**Benchtop rotary evaporator with heating bath: product brief**

**Who and why**
- Teaching and synthesis laboratories evaporate solvent daily from a turning flask in warm water. They want a simple hand-operated unit that is safe to leave set.

**Goals**
- 3,000 units a year.
- Works cost at most €450 without glass and plug-top supply.
- Stand and bath within 750 x 550 mm of bench and 600 mm high, without glass; 15 kg at most.

**Use**
- Raise the flask at least 130 mm with one hand, in steps of 10 mm or less. At most 50 N with glass fitted. It stays where it is left.
- Flask axis adjustable from 20 to 40 degrees below horizontal.
- Speed 30 to 250 rpm, at 0.5 Nm.
- Bath: 3.5 litres with 25 mm freeboard; 20 to 60 °C in 12 minutes; up to 90 °C. Full, it weighs at most 8 kg, so one person can carry it to a sink.
- Glass changed without tools.

**Loads**
- Glass: 2 kg dry, 6 kg filled. Of this the flask is 3 kg, centred 105 mm beyond the tube's shoulder. It may hang without the condenser; the stand must neither slip nor tip.

**Must fit**
- Vapour tube 22 h9; groove 21.4 x 2.5; 45 degree shoulder 26 mm further on; NS 29/32 cone.
- Condenser flange 54 across, 6 thick, neck 46.
- 230 V lead, IEC 60320 C13, 10 A. Head supply 24 V, 2 A, plug 5.5 x 2.1.

**Environment**
- Water, ethanol, acetone. Vapour touches only glass and solvent-proof material. Vacuum to 10 mbar.
- IEC 61010-1 and 61010-2-010.

**Maker**
- Laboratory-equipment firm with machining, assembly and electrical test. Regular suppliers of sheet metal, castings, plastics, rubber, profiles, turned parts, springs, gears, electronics and finishing.

# The design

### What the glass does to the stand

The glass sets three load cases.

- **Lift:** 20 to 60 N of glass hangs on the moving head.
- **Slope:** the tube's shoulder lies 105 mm from the tilt axis, so the flask's centre is 210 mm out. 30 N x 0.21 m = 6.3 Nm, with no condenser to balance it.
- **Vacuum:** air pushes the 22 mm tube toward the condenser with 0.1 N/mm² x 380 mm² = 38 N. The tube's shoulder must take this.

The bath has to go to the sink, so it stands free on its own feet. The stand's right leg passes behind it, about 11 mm from its tub.

### Choices that shape the layout

| Question | Taken | Rejected, and why |
|---|---|---|
| Moving the head | Hand lift with a damped 90 N gas spring | A counterweight of 90 N adds 9.2 kg and takes the 12.9 kg product to 22 kg. A motor, spindle and control spend the cost aim on something a hand can do. |
| Holding the height | Notched rack and a flat dog | A friction clamp holds only if the user tightens it. |
| Guiding the head | Two ground 16 mm rods inside the column | Sliding on the extruded profile would put its tolerances into the lift. |
| Turning the tube | Motor beside a hollow hub, toothed belt | A coaxial motor needs a hollow shaft, because the glass passes through. |
| Locking the slope | Wedge shoe in a V-groove | At 1.5 Nm on the knob, a plain stud point on the axle holds about 6.2 Nm, short of 6.3. |

### A lift that one hand can work

The carriage runs on four ball bushings whose centres are 153 mm apart in height. The hub lies 147 mm in front of the rods, so 60 N of glass alone loads each upper or lower pair with 60 x 147 / 153 = 58 N fore and aft.

The rack has 21 notches at 7.5 mm, which gives 150 mm of stroke. The dog is 3.3 mm high in a 5 mm notch with square faces, so a vertical load does not cam it out. At 56 N its root sees 56 x 5 / (8 x 3.3² / 6) = 19 MPa. It is hardened for wear.

Swinging the handle frees the dog; the same hand then raises or lowers the head. Two shouldered plungers centre the lever. Each spring is preloaded by 6 mm x 7.3 N/mm = 44 N, so the grip needs 44 x 29 / 154 = 8 N plus friction to leave the middle.

### Holding the slope

The head turns on a 25 mm axle, 15 degrees each way from 29. A keeper screw in a cross slot limits the swing.

At 1.5 Nm on the knob, the M8 stud pushes with 1.5 / (0.2 x 0.008) = 940 N. With friction of 0.15:

- the shoe, on 15 degree flanks at a mean radius of 9.7 mm, holds 940 x 0.15 x 9.7 / sin 15° = 5.3 Nm;
- the groove overhangs the journal, so the push also levers the journal against its eye: 2.53 x 940 x 0.15 x 12.5 = 4.5 Nm.

Together that is 9.8 Nm. At 2 Nm on the knob it is about 13.

With friction of 0.12 and 1.5 Nm on the knob, 9.8 x 0.12 / 0.15 = 7.8 Nm is left. Flanks of 25 degrees would hold only 6.2 there, short of 6.3. The shoe still lets go when the knob is slackened: at 15 degrees it sticks only if friction exceeds tan 15° = 0.27.

### Turning and gripping the glass

The hub's nose thread is 34 mm. The bearing on the flask's side has to pass over it, so both have a 35 mm bore, size 6007. A 950 rpm gear motor through 20 and 60 teeth gives 317 rpm, enough for the 300 rpm at which I rate the hub. Its rated 0.25 Nm becomes 0.75 Nm at the hub.

A slit insert grips the tube. A 60 degree turn of the lock ring, at 3 mm pitch, pushes it 0.5 mm into a 30 degree cone and closes it by 0.29 mm on the radius. The tube's shoulder bears on the ring's sleeve, which takes the vacuum's 38 N.

At the other end a PTFE lip seals the turning tube. The lip points to the air side, so air pressure closes it. Drips gather before a dam and leave by a weep hole, short of the bearing.

### Water above mains

The bowl tapers from 143 mm radius at the mouth to 100 at the floor. With 25 mm of freeboard it holds π/3 x 98.7 x (100² + 100 x 134 + 134²) = 4.27 litres; the rounded corner at the floor takes off about 0.01. I count on 4.2.

A 1,400 W heater draws 6.1 A, within the 10 A inlet. It warms 4.2 litres by 40 K in 4.2 x 4,190 x 40 / 1,400 = 503 s before losses. It is brazed under the bowl. A manual-reset cut-out opens at 165 °C if the bath runs dry. The bowl has its own earth stud, and foam gaskets close the rim and the console joint.

### Pieces, materials and processes

At 3,000 a year, dies and moulds pay on pieces with many seats and bosses. Flat steel pieces are laser-cut without a tool.

| Pieces | Material | Process and what it asks |
|---|---|---|
| Base, carrier | Aluminium A380 | Die-cast, then machined: even walls, draft, stock in seats |
| Column, carriage, stop block and bar | 6063-T6 | Extruded, sawn, drilled; block and bar share one section |
| Guide rods | Hardened shaft steel | Bought ground, cut and tapped |
| Rack, lever | Steel C45 | Laser-cut, hardened |
| Top plate, lug, motor plate | Steel DC01 | Laser-cut, zinc-plated |
| Hub, axle | Stainless 303 | Turned, with milled slots |
| Seal flange; seal | 6061-T6; PTFE | Turned |
| Tilt shoe | Sintered steel | Pressed: one outline along the pull |
| Head shells, cap | PBT-GF30 | Injection-moulded, 2.5 mm walls |
| Tub, jacket, console | PBT-GF30 V0 | The same, flame-retardant around mains |
| Grips, collar, nuts, lock ring | PP-GF30 | Injection-moulded; threads need unscrewing cores |
| Tube insert, hub pulley | POM | Injection-moulded; pulley bored after |
| Bowl | Stainless 304, 0.8 mm | Deep-drawn, trimmed, polished: large radii, opening wall |
| Tilt and stop knobs | Bakelite | Moulded round stud and bolt |

Bought: gas spring, bushings, bearings, motor, belt, heater, cut-out, sensor, inlet, controls, garter springs and screws.

### Building it

1. Screw rods and gas spring to the base. Fit the carriage with its lever and axle, then rack and stop bar. Lower the column over them and close it with top plate and cap. Add stop block, stop knob and grips.
2. Slide the hub with its bearings into the carrier. Add wave washer, flange, motor, pulleys, belt, collar and board. Close the shells, then fit seal, nuts and tube lock.
3. Lay the shoe in the axle's groove, slide the head on, and fit keeper screw and knob.
4. Build the bath upside down: heater, studs, sensor and pillars on the bowl, then the jacket. Plug in the leads with the tub held 150 mm off. The tub closes the bath like a lid.

### Check against the brief

| Target | Verdict |
|---|---|
| 750 x 550 x 600 mm | Met: about 665 x 455 x 530 |
| 15 kg | Met: 12.9 kg |
| Lift 130 mm, steps of 10 | Met: 150 mm, steps of 7.5 |
| 50 N with glass | To be tested: estimated 25 to 36 N dry; filled, the hand carries 4 to 15 N |
| Stays where left | Met at the notches; let go between two, it moves up to 7.5 mm to the next, where a test must show that the moving dog catches |
| Slope 20 to 40 degrees | Met: 14 to 44 |
| Slope holds 6.3 Nm | Not met: 7.8 Nm worked at 1.5 Nm on the knob with friction of 0.12, but less than 6.3 if the knob is turned to under 1.2 |
| No slipping or tipping | To be tested: at the shallowest slope the flask hangs 111 mm outside the line of the feet, 3.3 Nm. The stand's own 9.8 kg or so outweighs that if its centre lies over 35 mm inside the line, which is still to be worked out. The rubber feet's hold on a wet bench needs a test too |
| 30 to 250 rpm at 0.5 Nm | Top speed met: 300 rpm. To be tested: the low end, and the torque, as the motor gives 0.75 Nm but the tube's grip only about 0.7 by estimate |
| 3.5 litres with freeboard | Met: 4.2 litres |
| 60 °C in 12 minutes | To be tested: 8.4 minutes before losses |
| 90 °C | To be tested |
| Full bath 8 kg | To be weighed: about 7.3 kg estimated with 4.2 litres |
| Glass changed without tools | Met: rings, nuts and clip turn by hand |
| Glass interfaces, supplies | Met: the insert's bead lies 26 mm before the shoulder's seat, a 22.1 mm guide takes the 22 mm tube and a 33 mm bore clears the cone; the condenser nut's 56 mm bore passes the 54 mm flange, and its ring spring sits behind 6 mm of glass on the 46 mm neck. A C14 inlet takes the C13 lead; the 5.5 x 2.1 socket carries 1.3 A of the supply's 2 |
| Solvent-proof contact | Met: glass and PTFE |
| 10 mbar; both standards | To be tested |
| €450 | Not costed; the hand lift, shared sections and moulded nuts serve it, but suppliers' prices and assembly time must be added up before release |

I accept these weak spots:

- Without glass, the head takes about 45 to 56 N to push down. A weaker spring would ease that but leave more of the filled glass to the hand.
- The dog has 1.7 mm of vertical play, so that it finds its notch easily.

One more I don't accept: if the knob is turned only to 1.2 Nm, the slope lock with friction of 0.12 holds 7.8 x 1.2 / 1.5 = 6.2 Nm, short of 6.3, and a filled flask would swing down into the hot bath. Before release, the lock must be changed to hold by shape, not by friction alone. Teeth between shoe and axle would do that, but it has to be worked out how to keep them from being clamped tip on tip. The model still has the friction lock.

design.py (build123d, millimetres) builds the pieces and their assembly, and ends with product, the parts list, where each made piece names the folder of its shop programs. Its other words: bodies: what moves as one, the first standing still; joins: how the copies of a body hold; joints: a tree, each at 0 in the pose drawn; after: joints that move first; stops: copies that meet at the end of a range; couples: gears, screws, belts and cables; followers: pushed along until they touch; springs: their two ends; order: each copy with the way it comes from, and how far; show: about six seconds of the product at work; along: threaded on before the wire is fixed; carries: the load of its use; yearly: how many are made in a year; spec: the ratings, loads, sizes and flows of such a product; harnesses: wires and cables with their ends, holds and runs, cut to length. Part 1 of 3:

FILE: design.py
"""Rotary evaporator with a hand lift, and its water bath. The glass set and the head's 24 V supply are accessories."""
from functools import cache
from math import cos, hypot, radians, sqrt, tan

from build123d import *


UP, DOWN, LEFT, RIGHT, FORE, AFT = (0, 0, 1), (0, 0, -1), (-1, 0, 0), (1, 0, 0), (0, -1, 0), (0, 1, 0)
SIDES = (-1, 1)
CUT = Mode.SUBTRACT
PITCH = {3: 0.5, 4: 0.7, 5: 0.8, 6: 1, 8: 1.25, 10: 1.5}
PIN_PRESS = 0.02
WALL, PLATE, BOARD = 2.5, 3, 1.6  # mouldings, steel plates, circuit boards

# Base and column: the origin lies under the middle of the column's front
FOOT_H, BASE_PARTING, LEG_TOP, PLINTH_TOP, BASE_WALL = 6, 9, 20, 38, 3
FRONT_LEG, FRONT_LEG_W, SIDE_LEG, SIDE_LEG_Y = 185, 70, 220, (6, 70)
FEET = [(0, -165), (-198, 26), (198, 26), (0, 92)]
BASE_RIBS = [((0, 42), (440, 2.2)), *[((s * 10, -40), (2.2, 290)) for s in SIDES]]  # carry the legs through under the column
COLUMN_W, COLUMN_BACK_W, COLUMN_D, COLUMN_TOP, COLUMN_WALL = 100, 82, 105, 514, 3
SLOT_W, LIP, WEB_Y = 26, 6, 72
PORTS = [(s * x, y) for s in SIDES for x, y in ((41, 9), (33, 96))]
HEIGHT, PLUG_Y, PLUG_D, PLUG_T = 530, 24, 26, 1

# Lift
LIFT = (-16, 134)  # the latch enters a notch at both stops
ROD_D, RODS, ROD_SEAT, ROD_CHAMFER = 16, [(-27, 24), (27, 24)], 12, 0.5
BUSH_D, BUSH_L = 24, 30  # linear ball bushing KH1630
CARRIAGE_W, CARRIAGE_Y, CARRIAGE_Z = 84, (8, 50), (132, 315)
STRUT, LUG_SCREWS = (23, 61), [(-12, 41), (12, 41)]
PIVOT_Y, SWING, LEVER_T, KNUCKLE_Z = 14, 10, 8, (140, 168)
LATCH_Z, TAIL_Y, TAIL_H, DOG_L, DOG_H = 154, 52, 16, 5, 3.3
WINDOW_W, WINDOW_R, WINDOW_PLAY = 20.8, 6, 0.2
PLUNGER_Y, PLUNGER_NOSE, PLUNGER_BORE, PLUNGER_SEAT, PLUNGER_BACK, PLUNGER_TRAVEL = 43, 5, 8.5, 12.5, 15, 5.3
SPRING_D, SPRING_WIRE, SPRING_FITTED, SPRING_FREE = 8, 1.2, 21, 27
RACK_Y, RACK_PITCH, NOTCHES, NOTCH_W, NOTCH_DEPTH, TENON_Y = 53, 7.5, 21, 5, 5, (60, 70)
STOP_W, STOP_T, STOP_BLOCK_H, STOP_KNOB_Z = 36, 5, 38, 57
ROD_FOOT, STOP_BAR_H = PLINTH_TOP - ROD_SEAT, CARRIAGE_Z[0] + LIFT[0] - PLINTH_TOP
GRIP_W, GRIP_WALL = 28, 2
GRIP_OUTLINE = [(-3, 180), (-17, 175), (-52, 174), (-62, 162), (-166, 137), (-162, 93), (-48, 132), (-3, 129)]
GRIP_SCREWS = [(-148, 123), (-82, 139), (-12, 158)]

# Head: X runs along the hub toward the flask, the origin lies on the tilt axle in the column's front
AXLE_Z, SLANT, TILT = 296, 29, 15
AXLE_D, SPIGOT_D, NECK_D, AXLE_END, JOURNAL_END, CROSS_PIN_Y = 25, 16, 22, -73, -40, 24
VEE_R, VEE_W, VEE_ANGLE, SHOE_R, SHOE_ARC, SHOE_LUG = 6.5, 5.2, 15, (7.2, 12.2), 110, (6, 14)  # groove in the axle, and its shoe
KNOB_Y, KEEPER_Y, KEEPER_SEAT, KEEPER_SLOT = -63, -20, 19, (11.2, 5.2, 5)
HUB_Y, BARREL_R, HEAD_LEFT, HEAD_RIGHT, HEAD_BACK = -123, 54, -60, (59, 66), -6
DECK_Z, DECK_SLOPE, BELLY_SLOPE = 50, 6, 9.5
COLLAR_X, COLLAR_R = (56, 66), (50, 40)
FRONT_SCREWS = [(s * 34, HUB_Y - 45) for s in SIDES]
REAR_SCREWS = [(s * 44, -20) for s in SIDES]
PANEL_SIZE, PANEL_T, DIAL_X, DIAL_D, DIAL_H, DIAL_SWEEP, DIAL_AT = (80, 46), 0.8, -14, 32, 12, 270, 195
CARRIER_X, CARRIER_R, EYE_R, EYE_BACK, WING_T = (-54, 28), 35, 16, -10, 4
BEARING_D, BEARING_BORE, BEARING_W, BEARINGS_X = 62, 35, 14, (-42, 14)  # 6007
BEARING_SEAT, WAVE_H = BEARING_D + 0.01, 2  # H7: the outer rings slide, and a wave washer presses them one way
FLANGE_SCREW_X, FLANGE_SCREW_SEAT, PLATE_SCREW_R = -48, 36.5, 38
# The glass vapour tube is 22 h9 with a groove 21.4 x 2.5 at BEAD_X. A 45 degree shoulder meets the lock ring at TUBE_STOP_X; its NS 29/32 cone starts 4 further on
TUBE_D, TUBE_GROOVE_D, BEAD_X, TUBE_STOP_X = 22, 21.4, 79, 105
HUB_X, NOSE_D, NOSE_PITCH, CONE_D, CONE_ANGLE, GUIDE_D, GUIDE_L = (-44, 78), 34, 3, 28, 30, 25, 15
KEY_X, KEY_L, KEY_W, CIRCLIP_X, CIRCLIP_T, PULLEY_BORE = 38, 14, 4, 48, 1.5, 34.95
BELT_X, BELT_W, TEETH, PULLEY_R, CENTRES, MOTOR_ANGLE = 40, 6, (60, 20), (28.3, 9.2), 81.8, 28  # HTD 288-3M
MOTOR_D, MOTOR_L, MOTOR_PCD = 36, 80, 28
SPEED_BOARD, SPEED_BOARD_AT = (38, 46), (-38, -49, 7)
RIM_X, RIM_R, SEAL_X, SEAL_D, SEAL_T, THREAD_X, THREAD_D, THREAD_PITCH = (-66, -61), 47, -70, 55, 3, -80, 78, 2
RELIEF_X = RIM_X[0] - 1.5 * THREAD_PITCH
LIP_END, GARTER_X, GARTER_R, GARTER_W, DAM_X, DAM_BORE, WEEP_X = -63, -65.4, 11.75, 2, (-61.5, -58.5), 25, -63.5
NUT_X, NUT_R, NUT_RIB_R, NUT_BORE = (-90, -69), 43, 45.5, 56
GLASS_NECK_D, GLASS_FLANGE_T, COIL_D, MOUTH_D, MOUTH_X = 46, 6, 8, 66, -77.5  # takes a condenser flange 54 across
COIL_R, COIL_X = (GLASS_NECK_D + COIL_D) / 2, SEAL_X - SEAL_T - GLASS_FLANGE_T - COIL_D / 2
RING_X, RING_R, RING_SHOULDER, SLEEVE_X, SLEEVE_D, SLEEVE_PITCH = (67, 81), 36, 82, (85, TUBE_STOP_X), 32, 2
HUB_COLLAR_X, HUB_COLLAR_NECK, COLLAR_SCREW_X = (51, 75), 23.5, 55.5
PUSHER_X, PUSHER_THREAD, PUSHER_R, PUSHER_BORE = (89, 107), 10, 19.5, 33  # clears the NS 29/32 cone and bears on the flask's lip
CLIP_X, CLIP_TURN, CLIP_WIRE, CLIP_HALF, CLIP_L, CLIP_BEND, LUG_R = 93, 50, 1.6, 25.8, 29.5, 3, 22.5

# Bath: the origin lies on the floor under the bowl's middle
BATH_AT = (263, -144, 0)
RIM_Z, BOWL_RIM_R, BOWL_MOUTH_R, BOWL_FLOOR_R, BOWL_UNDER, BOWL_T, SKIRT_Z = 202, 163, 143, 100, 77.5, 0.8, 195
SPOUT_ANGLE, SPOUT_R, SPOUT_DEPTH, SPOUT_W = 138, 153, 24, (70, 112)
JACKET_Z, JACKET_R, HANDLE_Z, HANDLE_R, HANDLE_W = 57, (156, 159), 163, 179, 174
GASKET_FREE, GASKET_FITTED = 4.2, 2.8  # under the rim
JACKET_TOP = RIM_Z - BOWL_T - GASKET_FITTED
TUB_Z, TUB_R, TUB_FLAT = (8, 60), (146, 147), 139
FLOOR_Z = TUB_Z[0] + WALL
CONSOLE_W, CONSOLE_BACK, CONSOLE_TOP, CONSOLE_R, CHIN_Z, TONGUE_Y = 154, -100, 112, 3.5, 4, -148.5
NOTCH_GAP, TAPE_T, TAPE_W, REBATE_W, REBATE_DEPTH = 1.4, 2, 6, 3.5, 1
FACE_AT, FACE_H, FACE_LEAN, CHIN_SLOPE, FILM_SIZE, FILM_T = (0, -181, 68), 88, 24, 27, (146, 80), 0.5
DISPLAY_AT, DISPLAY_SIZE, ENCODER_AT, USB_AT = (-18, 10), (48, 20), (45, -14), (20, -14)
CONTROL_BOARD, CONTROL_BOARD_DEPTH = (144, 62), 11
ENCODER_LUGS = [(ENCODER_AT[0], ENCODER_AT[1] + s * 5.6) for s in SIDES]
BOSS_TOP, EARS, INLET_Z, INLET_SIZE = 19.5, [(s * 84, CONSOLE_BACK - 5) for s in SIDES], 34, (57, 27)
POWER_BOARD, POWER_BOARD_AT, TIE_AT = (64, 100), (-88, 0, BOSS_TOP), (-60, -108)
HEATER_D, HEATER_T, HEATER_PAD, EARTH_STUD, SENSOR_STUD = 136, 3, 5, (25, 76), (-25, -76)
PILLARS, PILLAR_L, STUD_FLANGE, TUB_RIB_H = [(i * 58, j * 58) for i in SIDES for j in SIDES], 35, 1, 30
PILLAR_SEAT = BOWL_UNDER - STUD_FLANGE - PILLAR_L

HEAD = Pos(0, 0, AXLE_Z) * Rot(0, SLANT, 0)
ON_HUB = Pos(0, HUB_Y, 0) * Rot(0, 90, 0)
ON_MOTOR = ON_HUB * Rot(0, 0, -MOTOR_ANGLE) * Pos(0, CENTRES, 0)
ON_PANEL = Pos(0, HUB_Y, 0) * Rot(47, 0, 0) * Pos(0, 2, 47)
ON_ROCKER = Pos(0, HUB_Y, DECK_Z) * Rot(DECK_SLOPE, 0, 0) * Pos(-37, 38, 0) * Rot(0, 0, 90)
ON_JACK = Pos(0, HUB_Y, -DECK_Z) * Rot(180 - BELLY_SLOPE, 0, 0) * Pos(-32, -42, 0)
BATH = Pos(*BATH_AT)
ON_FACE = Pos(*FACE_AT) * Rot(90 - FACE_LEAN, 0, 0)
ON_INLET = Pos(0, TUB_FLAT, TUB_Z[0]) * Rot(-91, 0, 0) * Pos(0, TUB_Z[0] - INLET_Z, 0)


# Features that many pieces share; each works on the part being built

def spin(corners, mode=Mode.ADD, at=Location()):
    """Revolves (r, z) corners about Z."""
    with BuildSketch(Plane(at * Plane.XZ.location)) as section:
        Polygon(*corners, align=None)
    revolve(section.sketch, Axis.Z.located(at), mode=mode)


def post(at, along, d, length, draft=0, mode=Mode.ADD):
    """A round feature that narrows by its draft."""
    plane, end = Plane(origin=at, z_dir=along), d / 2 - length * tan(radians(draft))
    add(Solid.make_cone(d / 2, end, length, plane) if draft else Solid.make_cylinder(d / 2, length, plane), mode=mode)


def pad(at, size, height, draft=0, r=0, mode=Mode.ADD):
    """A rectangular feature that stands on the location at, or hangs under it if its height is negative."""
    with BuildSketch(Plane(at)) as outline:
        RectangleRounded(*size, r) if r else Rectangle(*size)
    extrude(outline.sketch, height, taper=draft, mode=mode)


def drilled(at, along, d, depth):
    return {"at": at, "along": along, "d": d, "depth": depth}


def tapped(at, along, m, depth):
    return drilled(at, along, round(m - PITCH[m] + 0.01, 1), depth + 3 * PITCH[m]) | {"tap": m, "tap_depth": depth}


def reamed(at, along, d, depth):
    return drilled(at, along, round(d) - (0.5 if d > 13 else 0.2), depth) | {"ream": d}


def drill(holes):
    for h in holes:
        r, wide = h["d"] / 2, h.get("tap", h.get("ream", h["d"])) / 2
        deep = h.get("tap_depth", h["depth"])
        corners = [(0, 0), (wide, 0), (wide, deep), (r, deep), (r, h["depth"]), (0, h["depth"] + 0.6 * r)]
        spin(dict.fromkeys(corners), CUT, toward(h["at"], h["along"]))


def spot(place, x=0, y=0, z=0):
    return tuple((place * Pos(x, y, z)).position)


def way(place, direction=UP):
    return tuple(Vector(spot(place, *direction)) - place.position)


def toward(at, direction):
    return Plane(origin=at, z_dir=direction).location


def board_holes(size, at=(0, 0)):
    return [(at[0] + i * (size[0] / 2 - 4), at[1] + j * (size[1] / 2 - 4)) for i in SIDES for j in SIDES]


# Stand

def column_outline(inset=0):
    front, back = COLUMN_W / 2, COLUMN_BACK_W / 2
    with BuildSketch() as outline:
        with BuildLine():
            Line((-front, 0), (front, 0))
            Line((-back, COLUMN_D), (back, COLUMN_D))
            for s in SIDES:
                ThreePointArc((s * front, 0), (s * (front - 1.5), COLUMN_D / 2), (s * back, COLUMN_D))
        make_face()
        if inset:
            offset(amount=-inset, kind=Kind.INTERSECTION)
        fillet(outline.vertices(), 6 - inset)
    return outline.sketch


def leg_outline(inset=0):
    half, (near, far) = FRONT_LEG_W / 2 - inset, (SIDE_LEG_Y[0] + inset, SIDE_LEG_Y[1] - inset)
    right = [(half, inset - FRONT_LEG), (half, near), (SIDE_LEG - inset, near), (SIDE_LEG - inset, far)]
    with BuildSketch() as outline:
        Polygon(*right, *[(-x, y) for x, y in right[::-1]], align=None)
        fillet(outline.vertices(), 6 - inset)
    return outline.sketch


def plinth_blend(r=3):
    with BuildPart() as outside:
        pad(Pos(0, 0, LEG_TOP), (300, 300), 2 * r)
        extrude(Pos(0, 0, LEG_TOP) * column_outline(-0.6), 2 * r, mode=CUT)
        fillet(outside.faces().sort_by(Axis.Z)[0].inner_wires()[0].edges(), r)
    with BuildPart() as blend:
        extrude(Pos(0, 0, LEG_TOP - 1) * column_outline(-r - 0.3), r + 1)
        add(outside.part, mode=CUT)
        extrude(Pos(0, 0, LEG_TOP - 1) * leg_outline(2), r + 1, taper=3, mode=Mode.INTERSECT)
    return blend.part


@cache
def base_body():
    with BuildPart() as body:
        legs = Pos(0, 0, BASE_PARTING) * leg_outline()
        extrude(legs, LEG_TOP - BASE_PARTING, taper=2)
        fillet(body.edges().group_by(Axis.Z)[-1], 1.5)
        extrude(legs, FOOT_H - 1 - BASE_PARTING, taper=20)
        plinth = Pos(0, 0, BASE_PARTING) * column_outline(-1)
        extrude(plinth, PLINTH_TOP - BASE_PARTING, taper=1.5)
        extrude(plinth, FOOT_H - 1 - BASE_PARTING, taper=20)
        add(plinth_blend())
    return body.part


@cache
def base_room():
    with BuildPart() as room:
        for outline, height, draft in ((leg_outline(BASE_WALL - 0.5), LEG_TOP - BASE_WALL, 3), (column_outline(BASE_WALL - 1.4), PLINTH_TOP - 4, 2)):
            extrude(outline, height, taper=draft)
            fillet(room.edges().group_by(Axis.Z)[-1], 1)
        for at, size in BASE_RIBS:
            pad(Pos(*at, FOOT_H), size, PLINTH_TOP, -1.5, mode=CUT)
    return room.part


@cache
def base_casting():
    under = LEG_TOP - BASE_WALL
    with BuildPart() as base:  # ribs and bosses
        add(base_body())
        add(base_room(), mode=CUT)
        pad(Pos(0, -92, under + 1), (3.4, 181), BASE_PARTING - under - 1, 3)
        pad(Pos(0, 1.6, PLINTH_TOP - 3), (FRONT_LEG_W - 3, 3.4), BASE_PARTING - PLINTH_TOP + 3, 2)
        for s in SIDES:
            pad(Pos(s * 134, FEET[1][1], under + 1), (170, 3.4), BASE_PARTING - under - 1, 3)
        for x, y in FEET:
            top = PLINTH_TOP - 3 if y > SIDE_LEG_Y[1] else under + 1
            post((x, y, FOOT_H), UP, 10.5, top - FOOT_H, -2)
            post((x, y, FOOT_H), UP, 3.6, 9, 3, CUT)
        for p in RODS:
            post((*p, PLINTH_TOP - 3), DOWN, ROD_D + 8, ROD_SEAT + 1, 2)
            post((*p, PLINTH_TOP), DOWN, ROD_D - 0.8, ROD_SEAT - 0.5, 2, CUT)
        post((*STRUT, PLINTH_TOP - 3), DOWN, 13, 7, 3)
        post((*STRUT, PLINTH_TOP - 10), UP, 4.4, 10, 3, CUT)
        post((*FEET[3], PLINTH_TOP), DOWN, 6.8, 19, 3, CUT)
        pad(Pos(0, TENON_Y[0] + 12.2, PLINTH_TOP - 4), (PLATE + 0.9, 25), 4, 3, mode=CUT)
    return base.part


BASE_HOLES = [*[drilled((*p, PLINTH_TOP), DOWN, 5.5, 5) for p in PORTS], *[drilled((*p, ROD_FOOT - 4), UP, 6.6, 5) for p in RODS],
              tapped((*STRUT, PLINTH_TOP), DOWN, 6, 12), *[tapped((*p, FOOT_H), UP, 5, 7) for p in FEET]]


def make_base():
    with BuildPart() as base:
        add(base_casting())
        drill(BASE_HOLES)
        for p in RODS:
            post((*p, ROD_FOOT), UP, ROD_D + 0.02, ROD_SEAT, mode=CUT)  # bored in one set-up
    return base.part


def column_section():
    with BuildSketch() as inner:  # web, lips, rack groove and screw ports
        with Locations((0, WEB_Y + COLUMN_WALL / 2)):
            Rectangle(COLUMN_W, COLUMN_WALL)
        with Locations((0, LIP / 2)):
            Rectangle(SLOT_W + 14, LIP)
        with Locations(*[(s * (PLATE + 0.2), WEB_Y - 2) for s in SIDES]):
            Rectangle(PLATE, 8)
        for x, y in PORTS:
            with Locations((x * 1.06, y + (2.5 if y > WEB_Y else -2.5))):
                RectangleRounded(14, 14, 4)
    with BuildSketch() as section:
        add(column_outline())
        add(column_outline(COLUMN_WALL) - inner.sketch, mode=CUT)
        Rectangle(SLOT_W, 2 * LIP + 2, mode=CUT)
        fillet([v for v in section.vertices() if abs(v.X) < SLOT_W and v.Y < 1], 1)
        for x, y in PORTS:
            with Locations(Pos(x, y) * Rot(0, 0, 180 if x > 0 else 0)):
                Circle(2.1, mode=CUT)
                Rectangle(6, 2, align=(Align.MIN, Align.CENTER), mode=CUT)
    return section.sketch


COLUMN_L = COLUMN_TOP - PLINTH_TOP
COLUMN_HOLES = [tapped((*p, z), along, 5, 15) for p in PORTS for z, along in ((0, UP), (COLUMN_L, DOWN))]
ROD_L, ROD_HOLES = ROD_SEAT + COLUMN_L + PLATE + 2, [tapped((0, 0, 0), UP, 6, 15)]


def make_column():
    with BuildPart() as column:
        extrude(column_section(), COLUMN_L)
        drill(COLUMN_HOLES)
    return column.part


def make_guide_rod():
    with BuildPart() as rod:
        post((0, 0, 0), UP, ROD_D, ROD_L)
        chamfer(rod.edges().filter_by(GeomType.CIRCLE), ROD_CHAMFER)
        drill(ROD_HOLES)
    return rod.part


TOP_PLATE_HOLES = [tapped((0, PLUG_Y, PLATE), DOWN, 3, PLATE + 1.5), *[reamed((*p, PLATE), DOWN, ROD_D + 0.03, PLATE + 2) for p in RODS]]


def top_plate_blank():
    with BuildSketch() as blank:
        add(column_outline(WALL - 0.2))
        with Locations(*PORTS):
            Circle(2.75, mode=CUT)
        with Locations(*RODS):
            Circle(ROD_D / 2 - 0.5, mode=CUT)
        with Locations((0, sum(TENON_Y) / 2)):
            Rectangle(PLATE + 0.4, TENON_Y[1] - TENON_Y[0] + 0.4, mode=CUT)
    return blank.sketch


def make_top_plate():
    with BuildPart() as plate:
        extrude(top_plate_blank(), PLATE)
        drill(TOP_PLATE_HOLES)
    return plate.part


@cache
def cap_body():
    h = HEIGHT - COLUMN_TOP
    with BuildPart() as body:
        extrude(column_outline(-0.6), h, taper=1)
        chamfer(body.edges().group_by(Axis.Z)[-1], 1)
        pad(Pos(0, -2.9, -1) * Rot(-1, 0, 0), (PLUG_D, 5.4), h + 2, mode=CUT)
        post((0, PLUG_Y, h - PLUG_T), UP, PLUG_D + 0.3, 2, mode=CUT)
        post((0, PLUG_Y, PLATE + 2), UP, 8.6, h, -1, CUT)
    return body.part


def make_cap():
    h = HEIGHT - COLUMN_TOP
    with BuildPart() as room:
        extrude(column_outline(WALL - 0.6), h - WALL, taper=1)
        chamfer(room.edges().group_by(Axis.Z)[-1], 0.8)
        post((0, PLUG_Y, PLATE), UP, 12.6, h, -1, CUT)
    with BuildPart() as cap:
        add(cap_body())
        add(room.part, mode=CUT)
        post((0, PLUG_Y, 0), UP, 3.6, h, mode=CUT)
    return cap.part


def make_cap_plug():
    with BuildPart() as plug:
        post((0, 0, 0), UP, PLUG_D, PLUG_T)
    return plug.part


# Lift

def carriage_section():
    with BuildSketch() as section:
        with Locations((0, sum(CARRIAGE_Y) / 2)):
            Rectangle(CARRIAGE_W, CARRIAGE_Y[1] - CARRIAGE_Y[0])
        fillet(section.vertices().group_by(Axis.Y)[0], 17)
        fillet(section.vertices().group_by(Axis.Y)[-1], 1.5)
        with Locations(*RODS):
            Circle(BUSH_D / 2 - 0.5, mode=CUT)
    return section.sketch


CARRIAGE_H = CARRIAGE_Z[1] - CARRIAGE_Z[0]
PLUNGER_MOUTHS = [((s * CARRIAGE_W / 2, PLUNGER_Y, LATCH_Z), (-s, 0, 0)) for s in SIDES]
CARRIAGE_HOLES = [
    *[reamed((*p, CARRIAGE_Z[1]), DOWN, BUSH_D, CARRIAGE_H + 2) for p in RODS],
    reamed((0, CARRIAGE_Y[0], AXLE_Z), AFT, SPIGOT_D, 44), drilled((0, CROSS_PIN_Y, CARRIAGE_Z[1]), DOWN, 6, 37),
    reamed((0, PIVOT_Y, CARRIAGE_Z[0]), UP, 5 - PIN_PRESS, 47), *[tapped((*p, CARRIAGE_Z[1]), DOWN, 5, 11) for p in LUG_SCREWS],
    *[tapped(*mouth, 10, 9) | {"depth": CARRIAGE_W / 2 - PLUNGER_SEAT} for mouth in PLUNGER_MOUTHS],
    *[drilled(*mouth, PLUNGER_NOSE + 0.2, 33) for mouth in PLUNGER_MOUTHS]]
WINDOW_H = KNUCKLE_Z[1] - KNUCKLE_Z[0] + 2 * WINDOW_PLAY


def make_carriage():
    with BuildPart() as carriage:
        extrude(Pos(0, 0, CARRIAGE_Z[0]) * carriage_section(), CARRIAGE_H)
        pad(Pos(0, 0, LATCH_Z) * Rot(-90, 0, 0), (WINDOW_W, WINDOW_H), TAIL_Y, r=WINDOW_R, mode=CUT)
        drill(CARRIAGE_HOLES)
    return carriage.part


def lug_blank():
    with BuildSketch() as blank:
        Polygon((-17.5, 20), (17.5, 20), (17.5, 36), (32, 50), (32, 70), (14, 70), (14, 56), (8, 50), (-17.5, 50), align=None)
        fillet(blank.vertices(), 2.5)
        with Locations(*LUG_SCREWS):
            Circle(2.75, mode=CUT)
        with Locations(STRUT):
            Circle(3.3, mode=CUT)
    return blank.sketch


def make_strut_lug():
    with BuildPart() as lug:
        extrude(lug_blank(), PLATE)
    return lug.part


def rack_blank():
    """Drawn flat: x is the product's y, y its z. The nose stops the lift at the top."""
    (t0, t1), back, top, nose = TENON_Y, WEB_Y - 0.6, COLUMN_TOP - 0.5, CARRIAGE_Z[1] + PLATE + LIFT[1]
    with BuildSketch() as blank:
        Polygon((RACK_Y, PLINTH_TOP), (t0, PLINTH_TOP), (t0, PLINTH_TOP - PLATE), (t1, PLINTH_TOP - PLATE), (t1, PLINTH_TOP), (back, PLINTH_TOP),
                (back, top), (t1, top), (t1, COLUMN_TOP + PLATE), (t0, COLUMN_TOP + PLATE), (t0, top), (RACK_Y, top),
                (RACK_Y, nose + 25), (RACK_Y - 12, nose + 10), (RACK_Y - 12, nose), (RACK_Y, nose), align=None)
        with Locations((RACK_Y, LATCH_Z - (NOTCH_W - DOG_H) / 2 - 2 * RACK_PITCH)):
            with GridLocations(0, RACK_PITCH, 1, NOTCHES, Align.MIN):
                RectangleRounded(2 * NOTCH_DEPTH, NOTCH_W, 0.6, mode=CUT)
    return blank.sketch


def make_rack():
    with BuildPart() as rack:
        extrude(rack_blank(), PLATE)
    return rack.part


def lever_blank():
    """Drawn flat like the rack. The flat dog on its tail leaves the rack when the handle swings 8 degrees either way."""
    (low, high), neck = KNUCKLE_Z, PIVOT_Y + 4
    with BuildSketch() as blank:
        Polygon((TAIL_Y, LATCH_Z - TAIL_H / 2), (TAIL_Y, LATCH_Z + TAIL_H / 2), (neck + 6, LATCH_Z + TAIL_H / 2), (neck, high), (-45, high), (-58, 156), (-159, 132),
                (-157, 108), (-48, low - 3), (-38, low), (neck, low), (neck + 6, LATCH_Z - TAIL_H / 2), align=None)
        fillet(blank.vertices(), 1.5)
        with Locations((TAIL_Y, LATCH_Z)):
            Rectangle(2 * DOG_L, DOG_H)
        fillet([v for v in blank.vertices() if abs(v.Y - LATCH_Z) < DOG_H], 0.6)
        with Locations(*GRIP_SCREWS):
            Circle(3.15, mode=CUT)
    return blank.sketch


LEVER_HOLES = [reamed((PIVOT_Y, KNUCKLE_Z[1], LEVER_T / 2), FORE, 5.03, 30)]


def make_lever():
    with BuildPart() as lever:
        extrude(lever_blank(), LEVER_T)
        drill(LEVER_HOLES)
    return lever.part


def plunger_seat(r):
    """The drill's cone at the end of the plunger's bore."""
    return r, PLUNGER_SEAT - 0.6 * (PLUNGER_BORE / 2 - r)


PLUNGER_PROFILE = [(0.75, LEVER_T / 2), (PLUNGER_NOSE / 2, LEVER_T / 2 + 0.4), plunger_seat(PLUNGER_NOSE / 2), plunger_seat(PLUNGER_BORE / 2 - 0.1),
                   (PLUNGER_BORE / 2 - 0.1, PLUNGER_BACK), (2.7, PLUNGER_BACK), (2.7, PLUNGER_BACK + 4)]


def make_plunger():
    """Its shoulder stops it at the lever's middle position, so that one spring's whole preload must be overcome to leave it."""
    return make_turned(*PLUNGER_PROFILE)


def make_centring_spring():
    with BuildPart() as spring:
        post((0, 0, 0), UP, SPRING_D, SPRING_FITTED)
        post((0, 0, 0), UP, SPRING_D - 2 * SPRING_WIRE, SPRING_FITTED, mode=CUT)
    return spring.part


def grip_form(side, inset):
    with BuildSketch() as outline:
        Polygon(*GRIP_OUTLINE, align=None)
        if inset:
            offset(amount=-inset, kind=Kind.INTERSECTION)
        fillet(outline.vertices(), 5.5 - inset)
    with BuildPart() as form:
        extrude(outline.sketch, side * (GRIP_W / 2 - inset), taper=1.5)
        fillet(form.edges().group_by(Axis.Z)[-(side > 0)], 4.5 - inset)
    return form.part


@cache
def grip_body(side):
    with BuildPart() as body:
        add(grip_form(side, 0))
        for p in GRIP_SCREWS if side > 0 else []:
            post((*p, LEVER_T / 2 + GRIP_WALL), UP, 5.9, GRIP_W, -1, CUT)
    return body.part


def make_grip(side):
    """Drawn flat like the lever, on which its bosses bear. The screws go in from the right."""
    with BuildPart() as room:
        add(grip_form(side, GRIP_WALL))
        for p in GRIP_SCREWS:
            post((*p, side * LEVER_T / 2), (0, 0, side), 9.5 if side > 0 else 8, GRIP_W, -1, CUT)
    with BuildPart() as grip:
        add(grip_body(side))
        add(room.part, mode=CUT)
        pad(Pos(GRIP_OUTLINE[0][0], LATCH_Z, 0), (12, WINDOW_H), side * (LEVER_T / 2 + 0.1), 1, mode=CUT)
        for p in GRIP_SCREWS:
            if side < 0:
                post((*p, -LEVER_T / 2), UP, 5.8, LEVER_T - 0.4, 0.5)  # locates in the lever
            post((*p, side * (GRIP_W / 2 - 1.4)), (0, 0, -side), 3.2 if side > 0 else 2.15, GRIP_W, -0.6, CUT)
    return grip.part


def stop_section():
    with BuildSketch() as section:
        RectangleRounded(STOP_W, STOP_T, 0.8, align=(Align.CENTER, Align.MAX))
        RectangleRounded(SLOT_W - 0.6, LIP - 1, 0.8)
    return section.sketch


STOP_BLOCK_HOLES = [drilled((0, -STOP_T, STOP_KNOB_Z - PLINTH_TOP), AFT, 6.6, 9)]
STOP_BAR_HOLES = [tapped((0, -STOP_T, STOP_KNOB_Z - PLINTH_TOP), AFT, 6, 10)]


def make_stop(height, holes):
    """Block and bar are two lengths of one profile; the knob draws them onto the lips of the slot."""
    with BuildPart() as stop:
        extrude(stop_section(), height)
        drill(holes)
    return stop.part


def star_body(d):
    k = d / 42
    with BuildPart() as body:
        with BuildSketch(Plane.XZ):
            with BuildLine():
                Polyline((4 * k, 30.8 * k), (0, 30.8 * k), (0, 0), (8 * k + 1, 0), (8.3 * k + 1, 6 * k))
                ThreePointArc((8.3 * k + 1, 6 * k), (13 * k, 13 * k), (20.5 * k, 17.5 * k))
                Polyline((20.5 * k, 17.5 * k), (21 * k, 21 * k), (20.5 * k, 25 * k))
                ThreePointArc((20.5 * k, 25 * k), (12 * k, 29.2 * k), (4 * k, 30.8 * k))
            make_face()
        revolve(axis=Axis.Z)
        for place in PolarLocations(26.5 * k, 7):
            spin([(0, 0), (9.7 * k, 0), (9 * k, 21 * k), (9.5 * k, 33 * k), (0, 33 * k)], CUT, place)
    return body.part


TILT_KNOB_D, TILT_KNOB_Z, STUD_M, STUD_D, STUD_TOP, STOP_KNOB_D, STOP_BOLT_SUNK = 42, 67, 8, 11, 91, 26, 6


def make_tilt_knob():
    with BuildPart() as knob:
        add(star_body(TILT_KNOB_D))
        post((0, 0, 0), UP, STUD_D, STUD_TOP - TILT_KNOB_Z, mode=CUT)
    return knob.part


def make_stop_knob():
    with BuildPart() as knob:
        add(star_body(STOP_KNOB_D))
        add(Pos(0, 0, STOP_BOLT_SUNK) * make_stop_bolt(), mode=CUT)
    return knob.part


STUD_PROFILE = [(2.2, SHOE_LUG[1]), (2.5, SHOE_LUG[1] + 0.3), (2.5, 16), (STUD_M / 2, 17.5), (STUD_M / 2, 36), (3.1, 36), (3.1, 39), (STUD_D / 2, 39),
                (STUD_D / 2, STUD_TOP)]


def make_tilt_stud():
    return make_turned(*STUD_PROFILE)


def vee(r, side):
    """A point on a flank of the axle's groove, measured from the groove's middle."""
    return r, side * (VEE_W / 2 + (r - VEE_R) * tan(radians(VEE_ANGLE)))


def shoe_plan():
    with BuildSketch() as plan:
        Circle(SHOE_R[1])
        Polygon((0, 0), *[(s * 20 * tan(radians(SHOE_ARC / 2)), -20) for s in SIDES], align=None, mode=Mode.INTERSECT)
        Rectangle(*SHOE_LUG, align=(Align.CENTER, Align.MAX))
        Circle(SHOE_R[0], mode=CUT)
        fillet(plan.vertices(), 0.4)
    return plan.sketch


def make_tilt_shoe():
    """The stud wedges it into the axle's groove; its lug lies in a keyway of the carrier."""
    with BuildPart() as shoe:
        spin([vee(VEE_R, -1), vee(AXLE_D, -1), vee(AXLE_D, 1), vee(VEE_R, 1)])
        extrude(shoe_plan(), AXLE_D, both=True, mode=Mode.INTERSECT)
    return shoe.part


JOURNAL_R, RELIEF_R = AXLE_D / 2 - 0.025, AXLE_D / 2 - 0.25
AXLE_GROOVE = [(r, KNOB_Y + y) for r, y in (vee(RELIEF_R, -1), vee(VEE_R, -1), vee(VEE_R, 1), vee(RELIEF_R, 1))]
AXLE_TIP = [(RELIEF_R - 1, AXLE_END), (RELIEF_R, AXLE_END + 1), (RELIEF_R, JOURNAL_END - 1), (JOURNAL_R, JOURNAL_END)]
AXLE_ROOT = [(JOURNAL_R, -6), (NECK_D / 2, -4), (NECK_D / 2, CARRIAGE_Y[0]), (SPIGOT_D / 2 - 0.015, CARRIAGE_Y[0]), (SPIGOT_D / 2 - 0.015, CARRIAGE_Y[1] - 3),
             (SPIGOT_D / 2 - 1, CARRIAGE_Y[1] - 2)]
AXLE_HOLES = [drilled(spot(Rot(0, 0, -SLANT), 0, -SPIGOT_D / 2, CROSS_PIN_Y), way(Rot(0, 0, -SLANT), AFT), 6, SPIGOT_D + 2)]


def make_tilt_axle():
    """Its z is the product's y. The keeper screw runs in the cross slot, which limits the tilt.
    The groove overhangs the journal, so the stud's push also locks the journal in the eye."""
    with BuildPart() as axle:
        add(make_turned(*AXLE_TIP, *AXLE_ROOT))
        spin(AXLE_GROOVE, CUT)
        pad(Pos(0, AXLE_D / 2, KEEPER_Y) * Rot(90, 0, 0), KEEPER_SLOT[:2], KEEPER_SLOT[2], r=2.55, mode=CUT)
        drill(AXLE_HOLES)
    return axle.part


# Head

def head_form(side, inset):
    """The upper (1) or lower (-1) half of the housing, solid: a barrel round the hub and a box behind it."""
    r, slope = BARREL_R - inset, radians(DECK_SLOPE if side > 0 else BELLY_SLOPE)
    deck, nose, back = DECK_Z - inset, HUB_Y - BARREL_R - 3, HEAD_BACK - inset
    with BuildPart() as plan:
        with BuildSketch():
            Polygon((HEAD_LEFT + inset, nose), (HEAD_RIGHT[0] - inset, nose), (HEAD_RIGHT[1] - inset, back), (HEAD_LEFT + inset, back), align=None)
        extrude(amount=80, taper=1)
    with BuildPart() as box:
        with BuildSketch(Plane.YZ):
            Polygon((HUB_Y, 0), (0, 0), (0, deck - HUB_Y * tan(slope)), (HUB_Y, deck), align=None)
        extrude(amount=70, both=True)
        add(plan.part, mode=Mode.INTERSECT)
        for s, radius in zip(SIDES, (14 if side > 0 else 4, 4)):
            fillet(box.edges().filter_by(lambda e: e.length > 100 and s * e.center().X > 40 and e.center().Z > 1), radius - inset)
    with BuildPart() as collar:
        spin([(0, COLLAR_X[0] - 1), (COLLAR_R[0] - 1.4 * inset, COLLAR_X[0] - 1), (COLLAR_R[1] - 1.4 * inset, COLLAR_X[1]), (0, COLLAR_X[1])], at=ON_HUB)
        pad(Pos(0, HUB_Y, 0), (2 * (COLLAR_X[1] - inset), 140), 60, 1, mode=Mode.INTERSECT)
    with BuildPart() as bulge:
        post((61 - inset, -42, 0), RIGHT, 64 - 2 * inset, 10, 45)
        pad(Pos(0, -42, 0), (2 * (HEAD_RIGHT[1] + 2 - inset), 100), 60, 1, mode=Mode.INTERSECT)
    with BuildPart() as arch:
        post(spot(Pos(0, HEAD_BACK, -25) * Rot(12, 0, 0), y=30), way(Rot(12, 0, 0), FORE), 194 - 2 * inset, 140)
        pad(Pos(0, -55, 46), (86, 130), 40, mode=Mode.INTERSECT)
        add(plan.part, mode=Mode.INTERSECT)
    with BuildPart() as form:
        post(spot(ON_HUB, z=-70), RIGHT, 2 * r, 140)
        add(plan.part, mode=Mode.INTERSECT)
        fillet([e for e in form.edges() if abs(e.center().X) > 40 and e.center().Z > 1], 5 - inset)
        add([box.part, collar.part, bulge.part])
        if side > 0:
            add(arch.part)
            post((0, KNOB_Y, 54 - inset), UP, 60, 7.5, 70)
    return form.part if side > 0 else mirror(form.part, Plane.XY)


def head_openings():
    post(spot(ON_HUB, z=HEAD_LEFT - 1), RIGHT, 2 * CARRIER_R + 0.6, 8, mode=CUT)
    post(spot(ON_HUB, z=COLLAR_X[1] + 1), LEFT, 2 * HUB_COLLAR_NECK + 2, 8, mode=CUT)
    post((0, HEAD_BACK + 1, 0), FORE, 2 * SHOE_LUG[1] + 2, 6, mode=CUT)


@cache
def upper_body():
    w, h = PANEL_SIZE[0] + 0.6, PANEL_SIZE[1] + 0.6
    with BuildPart() as body:
        add(head_form(1, 0))
        with BuildSketch(Plane(ON_PANEL)):
            RectangleRounded(w, h, 4)
        with BuildSketch(Plane(ON_PANEL * Pos(0, 4.5, 8))):
            RectangleRounded(w + 5, h + 11, 5)
        loft(mode=CUT)
    return body.part


WELLS = [(*p, 0) for p in FRONT_SCREWS] + [(*p, -WING_T / 2) for p in REAR_SCREWS]
UPPER_HOLES = [drilled(spot(ON_PANEL, DIAL_X), way(ON_PANEL, DOWN), 7.2, 4)]
LOWER_HOLES = [drilled(spot(ON_JACK), way(ON_JACK, DOWN), 8.2, 4)]


@cache
def upper_moulding():
    with BuildPart() as room:
        add(head_form(1, WALL))
        pad(ON_PANEL * Pos(0, 0, -WALL), (PANEL_SIZE[0] + 8, 70), 12, -8, mode=CUT)
        for x, y in FRONT_SCREWS:
            post((x, y, 0), UP, 8.6, 40, -0.6, CUT)
            pad(Pos(x, y - 7, 0), (5, 10), 40, -0.6, mode=CUT)
        for p in REAR_SCREWS:
            post((*p, WING_T / 2), UP, 8.6, 70, -0.6, CUT)
    with BuildPart() as shell:
        add(upper_body())
        add(room.part, mode=CUT)
        head_openings()
        post((0, KNOB_Y, 40), UP, STUD_D + 3, 30, 1, CUT)
        pad(Pos(spot(ON_ROCKER)) * Pos(0, 0.1, -6), (13, 19.6), 10, 0.6, mode=CUT)
        for x, y, z in WELLS:
            post((x, y, -z), UP, 5, 7, mode=CUT)
            post((x, y, -z), UP, 5, 52 if z else 20.5, 0.5, CUT)
    return shell.part


def make_upper_shell():
    with BuildPart() as shell:
        add(upper_moulding())
        drill(UPPER_HOLES)
    return shell.part


@cache
def lower_body():
    with BuildPart() as body:
        add(head_form(-1, 0))
        for x, y, z in WELLS:
            post((x, y, z - WALL), DOWN, 10, 75, -0.6, CUT)
    return body.part


@cache
def lower_moulding():
    with BuildPart() as room:
        add(head_form(-1, WALL))
        for well in WELLS:
            post(well, DOWN, 14, 75, -0.6, CUT)
        for x, y in FRONT_SCREWS:
            pad(Pos(x, y - 7, 0), (9, 10), -40, -0.6, mode=CUT)
    with BuildPart() as shell:
        add(lower_body())
        add(room.part, mode=CUT)
        head_openings()
        post((0, KEEPER_Y, -55), DOWN, 10.5, 20, 1, CUT)  # lets in the keeper screw
        for well in WELLS:
            post(well, DOWN, 4.5, WALL, mode=CUT)
    return shell.part


def make_lower_shell():
    with BuildPart() as shell:
        add(lower_moulding())
        drill(LOWER_HOLES)
    return shell.part


def carrier_cores():
    """The three slides, each as (start, direction, diameter, length, draft), from well outside."""
    middle = sum(CARRIER_X) / 2
    return [*[((middle + s * 110, HUB_Y, 0), (-s, 0, 0), BEARING_D + 1.9, 110, 1.2) for s in SIDES], ((0, 40, 0), FORE, AXLE_D + 1.2, 129, 1)]


def shoe_keyway(mode=CUT):
    pad(Pos(0, 40, SHOE_LUG[1] - 2) * Rot(90, 0, 0), (SHOE_LUG[0] + 2.4, 7), 40 - AXLE_END - 1, 0.6, r=1.5, mode=mode)


@cache
def carrier_casting():
    left, right = CARRIER_X
    with BuildPart() as carrier:
        post((left - 3, HUB_Y, 0), RIGHT, 2 * CARRIER_R, right - left + 6)
        post((0, EYE_BACK + 1, 0), FORE, 2 * EYE_R, 85)
        pad(Pos(0, EYE_BACK - 32, 0), (14, 68), EYE_R + 2, 2, r=2)
        for s in SIDES:
            pad(Pos(right - 6, HUB_Y, s * 30), (18, 10), s * (PLATE_SCREW_R - 25.5), 2, r=2)
            post((FLANGE_SCREW_X, HUB_Y, s * 30), (0, 0, s), 10.5, FLANGE_SCREW_SEAT - 30, 3)
        with BuildSketch(mode=Mode.PRIVATE) as plan:
            Polygon((left - 1.4, HUB_Y - 40), (right + 1.6, HUB_Y - 40), (right + 1.6, EYE_BACK), (left - 1.4, EYE_BACK), align=None)
        extrude(plan.sketch, 45, both=True, taper=1.2, mode=Mode.INTERSECT)
        with BuildSketch() as wings:
            Polygon((-57, -12), (-57, -73), (-14, -73), (14, -27), (52, -27), (52, -12), align=None)
            fillet(wings.vertices(), 3)
        extrude(amount=WING_T / 2, both=True, taper=3)
        post((0, KNOB_Y, 0), UP, 18, 30, 2)
        post((0, KNOB_Y, 30), DOWN, 6.2, 13, 2.5, CUT)
        post((0, KEEPER_Y, 0), DOWN, 12, KEEPER_SEAT, 2)
        for p in board_holes(SPEED_BOARD, SPEED_BOARD_AT):
            post((*p, 1), UP, 6.8, SPEED_BOARD_AT[2] - 1, 3)
        for core in carrier_cores():
            post(*core, CUT)
        shoe_keyway()
    return carrier.part


CARRIER_HOLES = [
    reamed((0, EYE_BACK, 0), FORE, AXLE_D, EYE_BACK - AXLE_END + 3), tapped((0, KNOB_Y, 30), DOWN, STUD_M, 21), tapped((0, KEEPER_Y, -KEEPER_SEAT), UP, 5, 10),
    *[drilled((FLANGE_SCREW_X, HUB_Y, s * FLANGE_SCREW_SEAT), (0, 0, -s), 4.5, 8) for s in SIDES],
    *[tapped((CARRIER_X[1], HUB_Y, s * PLATE_SCREW_R), LEFT, 4, 10.2) for s in SIDES], *[drilled((*p, WING_T / 2), DOWN, 4.5, 5) for p in REAR_SCREWS],
    *[tapped((*p, SPEED_BOARD_AT[2]), DOWN, 3, 10.5) for p in board_holes(SPEED_BOARD, SPEED_BOARD_AT)]]


def make_carrier():
    with BuildPart() as carrier:
        add(carrier_casting())
        for x, along in zip(CARRIER_X, (LEFT, RIGHT)):
            post((x, HUB_Y, 0), along, 90, 5, mode=CUT)
        post((CARRIER_X[0], HUB_Y, 0), RIGHT, BEARING_SEAT, CARRIER_X[1] - CARRIER_X[0], mode=CUT)
        drill(CARRIER_HOLES)
    return carrier.part


HUB_BORE = TUBE_D + 0.5
CONE_X = HUB_X[1] - (CONE_D - HUB_BORE) / 2 / tan(radians(CONE_ANGLE))
SEAT_R, SHOULDER_R, NOSE_X = BEARING_BORE / 2 + 0.005, 20, 66
HUB_PROFILE = [(SEAT_R - 0.5, HUB_X[0]), (SEAT_R, HUB_X[0] + 1), (SEAT_R, BEARINGS_X[0] + BEARING_W), (SHOULDER_R, BEARINGS_X[0] + BEARING_W),
               (SHOULDER_R, BEARINGS_X[1]), (SEAT_R, BEARINGS_X[1]), (SEAT_R, CARRIER_X[1]), (SEAT_R - 0.05, CARRIER_X[1] + 1), (SEAT_R - 0.05, CIRCLIP_X),
               (SEAT_R - 1, CIRCLIP_X), (SEAT_R - 1, CIRCLIP_X + 1.6), (SEAT_R - 0.05, CIRCLIP_X + 1.6), (SEAT_R - 0.05, NOSE_X - 6), (15, NOSE_X - 6),
               (15, NOSE_X), (NOSE_D / 2, NOSE_X), (NOSE_D / 2, HUB_X[1] - 2), (15, HUB_X[1])]
GUIDE_SEAT = [(GUIDE_D / 2 + 0.5, HUB_X[0]), (GUIDE_D / 2, HUB_X[0] + 0.5), (GUIDE_D / 2, HUB_X[0] + GUIDE_L), (HUB_BORE / 2, HUB_X[0] + GUIDE_L)]
COLLAR_SLEEVE_R = BEARING_BORE / 2 + 3.2
HUB_HOLES = [tapped((BEARING_BORE / 2, 0, COLLAR_SCREW_X), LEFT, 3, 8)]
HUB_COLLAR_HOLES = [drilled((HUB_COLLAR_NECK, 0, COLLAR_SCREW_X), LEFT, 3.1, 7)]


def make_hub():
    with BuildPart() as hub:
        spin([*GUIDE_SEAT[::-1], *HUB_PROFILE, (CONE_D / 2, HUB_X[1]), (HUB_BORE / 2, CONE_X)])
        pad(Pos(BEARING_BORE / 2 - 2.5, 0, KEY_X) * Rot(0, 90, 0), (KEY_L, KEY_W), 4, r=1.99, mode=CUT)
        drill(HUB_HOLES)
    return hub.part


def collar_window(mode=CUT):
    """Shows the lock ring's mark."""
    pad(Rot(0, 0, 192) * Pos(RING_R, 0, HUB_COLLAR_X[1] - 4), (8, 8), 5, -3, mode=mode)


def hub_collar_moulding():
    """The outer ring at the flask's end: one hand holds the hub by it while the other turns the lock ring."""
    (start, rim), back, bore = HUB_COLLAR_X, RING_X[0], BEARING_BORE / 2 + 0.1
    with BuildPart() as collar:
        spin([(bore, start), (COLLAR_SLEEVE_R - 0.1, start), (COLLAR_SLEEVE_R + 0.1, back - 6), (HUB_COLLAR_NECK - 0.1, back - 3), (HUB_COLLAR_NECK, back),
              (RING_R - 0.2, back), (RING_R, rim), (RING_R - WALL, rim), (RING_R - WALL - 0.2, back + WALL), (bore + 3.5, back + WALL), (bore + 3.3, back - 2),
              (bore + 0.2, back - 5)])
        collar_window()
    return collar.part


def make_hub_collar():
    with BuildPart() as collar:
        add(hub_collar_moulding())
        drill(HUB_COLLAR_HOLES)
    return collar.part


def hub_pulley_moulding():
    r, first, last = PULLEY_R[0], BELT_X - 4, BELT_X + 4
    with BuildPart() as pulley:  # HTD grooves drawn as plain arcs
        spin([(17, CARRIER_X[1]), (20.6, CARRIER_X[1]), (20.7, first - 1.5), (r + 2, first - 1.5), (r + 2, first), (r, first), (r, last), (r - 3.1, last),
              (r - 3.3, first + 1), (20.8, first + 1), (20.6, CIRCLIP_X), (17.2, CIRCLIP_X)])
        with BuildSketch(Plane.XY.offset(first)):
            with PolarLocations(r - 0.25, TEETH[0]):
                Circle(0.95)
        extrude(amount=last - first, mode=CUT)
        pad(Pos(17.5, 0, CARRIER_X[1]), (3.4, KEY_W), CIRCLIP_X - CARRIER_X[1], -0.55, mode=CUT)
    return pulley.part


def make_hub_pulley():
    with BuildPart() as pulley:
        add(hub_pulley_moulding())
        post((0, 0, CARRIER_X[1]), UP, PULLEY_BORE, CIRCLIP_X - CARRIER_X[1], mode=CUT)
    return pulley.part


def motor_plate_blank():
    """Holds the right bearing in; the motor slides in its slots to tension the belt."""
    motor = Rot(0, 0, -MOTOR_ANGLE) * Pos(0, CENTRES)
    with BuildSketch() as blank:
        Circle(CARRIER_R + 1)
        SlotCenterToCenter(2 * PLATE_SCREW_R, 13)
        with Locations(motor * Pos(0, -CENTRES / 2)):
            SlotCenterToCenter(CENTRES, MOTOR_D + 2, rotation=90)
        Circle(BEARING_D / 2 - 4, mode=CUT)
        with Locations(*[(s * PLATE_SCREW_R, 0) for s in SIDES]):
            Circle(2.25, mode=CUT)
        with Locations(motor):
            SlotCenterToCenter(3, 17, rotation=90, mode=CUT)
            with Locations(*[(s * MOTOR_PCD / 2, 0) for s in SIDES]):
                SlotCenterToCenter(3, 3.4, rotation=90, mode=CUT)
    return blank.sketch


def make_motor_plate():
    with BuildPart() as plate:
        extrude(motor_plate_blank(), PLATE)
    return plate.part


FLANGE_END = BEARINGS_X[0] - WAVE_H
FLANGE_OUTSIDE = [(THREAD_D / 2 - 1.3, THREAD_X), (THREAD_D / 2, THREAD_X + 1.3), (THREAD_D / 2, RELIEF_X), (THREAD_D / 2 - 1.5, RELIEF_X),
                  (THREAD_D / 2 - 1.5, RIM_X[0]), (RIM_R - 0.5, RIM_X[0]), (RIM_R, RIM_X[0] + 0.5), (RIM_R, RIM_X[1]), (CARRIER_R, RIM_X[1]), (CARRIER_R, CARRIER_X[0]),
                  (BEARING_D / 2 - 0.04, CARRIER_X[0]), (BEARING_D / 2 - 0.04, FLANGE_END - 0.5), (BEARING_D / 2 - 0.5, FLANGE_END)]
FLANGE_BORE = 48
FLANGE_MOUTH = [(MOUTH_D / 2, THREAD_X), (MOUTH_D / 2, MOUTH_X), (SEAL_D / 2, MOUTH_X), (SEAL_D / 2, SEAL_X), (FLANGE_BORE / 2, SEAL_X), (FLANGE_BORE / 2, DAM_X[0])]
FLANGE_BACK = [(FLANGE_BORE / 2, FLANGE_END), (FLANGE_BORE / 2, DAM_X[1])]
FLANGE_HOLES = [*[tapped((s * BEARING_D / 2, 0, FLANGE_SCREW_X), (-s, 0, 0), 4, 9) for s in SIDES], drilled((RIM_R, 0, WEEP_X), LEFT, 3, 24)]


def make_seal_flange():
    """What drips from the seal gathers before a dam and leaves by a weep hole, short of the bearing."""
    with BuildPart() as flange:  # seats, dam and weep hole
        spin([*FLANGE_OUTSIDE, *FLANGE_BACK, *[(DAM_BORE / 2, x) for x in DAM_X[::-1]], *FLANGE_MOUTH[::-1]])
        drill(FLANGE_HOLES)
    return flange.part

LIP_R, LIP_OUTSIDE = TUBE_D / 2 - 0.25, GARTER_R + 0.8
SEAL_BORE = [(LIP_R + 0.75, LIP_END), (LIP_R, GARTER_X + 1), (LIP_R, GARTER_X - 1), (LIP_OUTSIDE, SEAL_X - SEAL_T)]
SEAL_OUTSIDE = [(LIP_OUTSIDE, LIP_END), (LIP_OUTSIDE, GARTER_X - 1), (LIP_OUTSIDE + 0.8, SEAL_X), (SEAL_D / 2 + 0.04, SEAL_X), (SEAL_D / 2 + 0.04, SEAL_X - SEAL_T)]


def make_seal():
    """The lip points to the air side, so vacuum draws it onto the tube; a garter spring takes up wear and creep."""
    with BuildPart() as seal:
        spin([*SEAL_OUTSIDE, *SEAL_BORE[::-1]])
        add(Pos(0, 0, GARTER_X - GARTER_W / 2) * make_ring(2 * GARTER_R, 2 * LIP_OUTSIDE + 1, GARTER_W), mode=CUT)
    return seal.part


def make_condenser_nut():
    """Its bore passes over the glass flange; its cone drives the loose ring spring in behind that flange."""
    (end, mouth), r = NUT_X, THREAD_D / 2
    cone = lambda at: (at, COIL_X + at - COIL_R - COIL_D / sqrt(2))
    with BuildPart() as nut:
        spin([(NUT_BORE / 2, end), (NUT_R - 1.4, end), (NUT_R - 0.4, end + 1), (NUT_R, mouth), (r, mouth), (r, end + 8), (r - 0.1, end + 3), (33, end + 3),
              (32.8, cone(31.5)[1]), cone(31.5), cone(NUT_BORE / 2)])
        with BuildPart() as ribs:
            spin([(r + 2, end + 1), (NUT_RIB_R - 0.9, end + 1), (NUT_RIB_R - 0.4, end + 1.5), (NUT_RIB_R, mouth), (r + 2, mouth)])
            with BuildSketch(Plane.XY.offset(mouth)):
                with PolarLocations(NUT_R, 6, 30):
                    Rectangle(12, 17)
            extrude(amount=end - mouth, taper=2, mode=Mode.INTERSECT)
    return nut.part


def make_tube_insert():
    """The cone closes the slit ring on the vapour tube, and its bead enters the tube's groove. Drawn closed."""
    tip, r = CONE_X + 1.7, TUBE_D / 2
    with BuildPart() as insert:
        spin([(r, tip), (HUB_BORE / 2 + 1.7 * tan(radians(CONE_ANGLE)), tip), (CONE_D / 2, HUB_X[1]), (CONE_D / 2 + 0.1, RING_SHOULDER), (r + 0.5, RING_SHOULDER),
              (r, RING_SHOULDER - 1), (r - 0.05, BEAD_X + 0.8), (TUBE_GROOVE_D / 2, BEAD_X), (r - 0.05, BEAD_X - 0.8)])
        pad(Pos(r + 1, 0, tip), (8, 2.2), RING_SHOULDER - tip, 1, mode=CUT)
    return insert.part


SKIRT_X = HUB_COLLAR_X[1] + 1
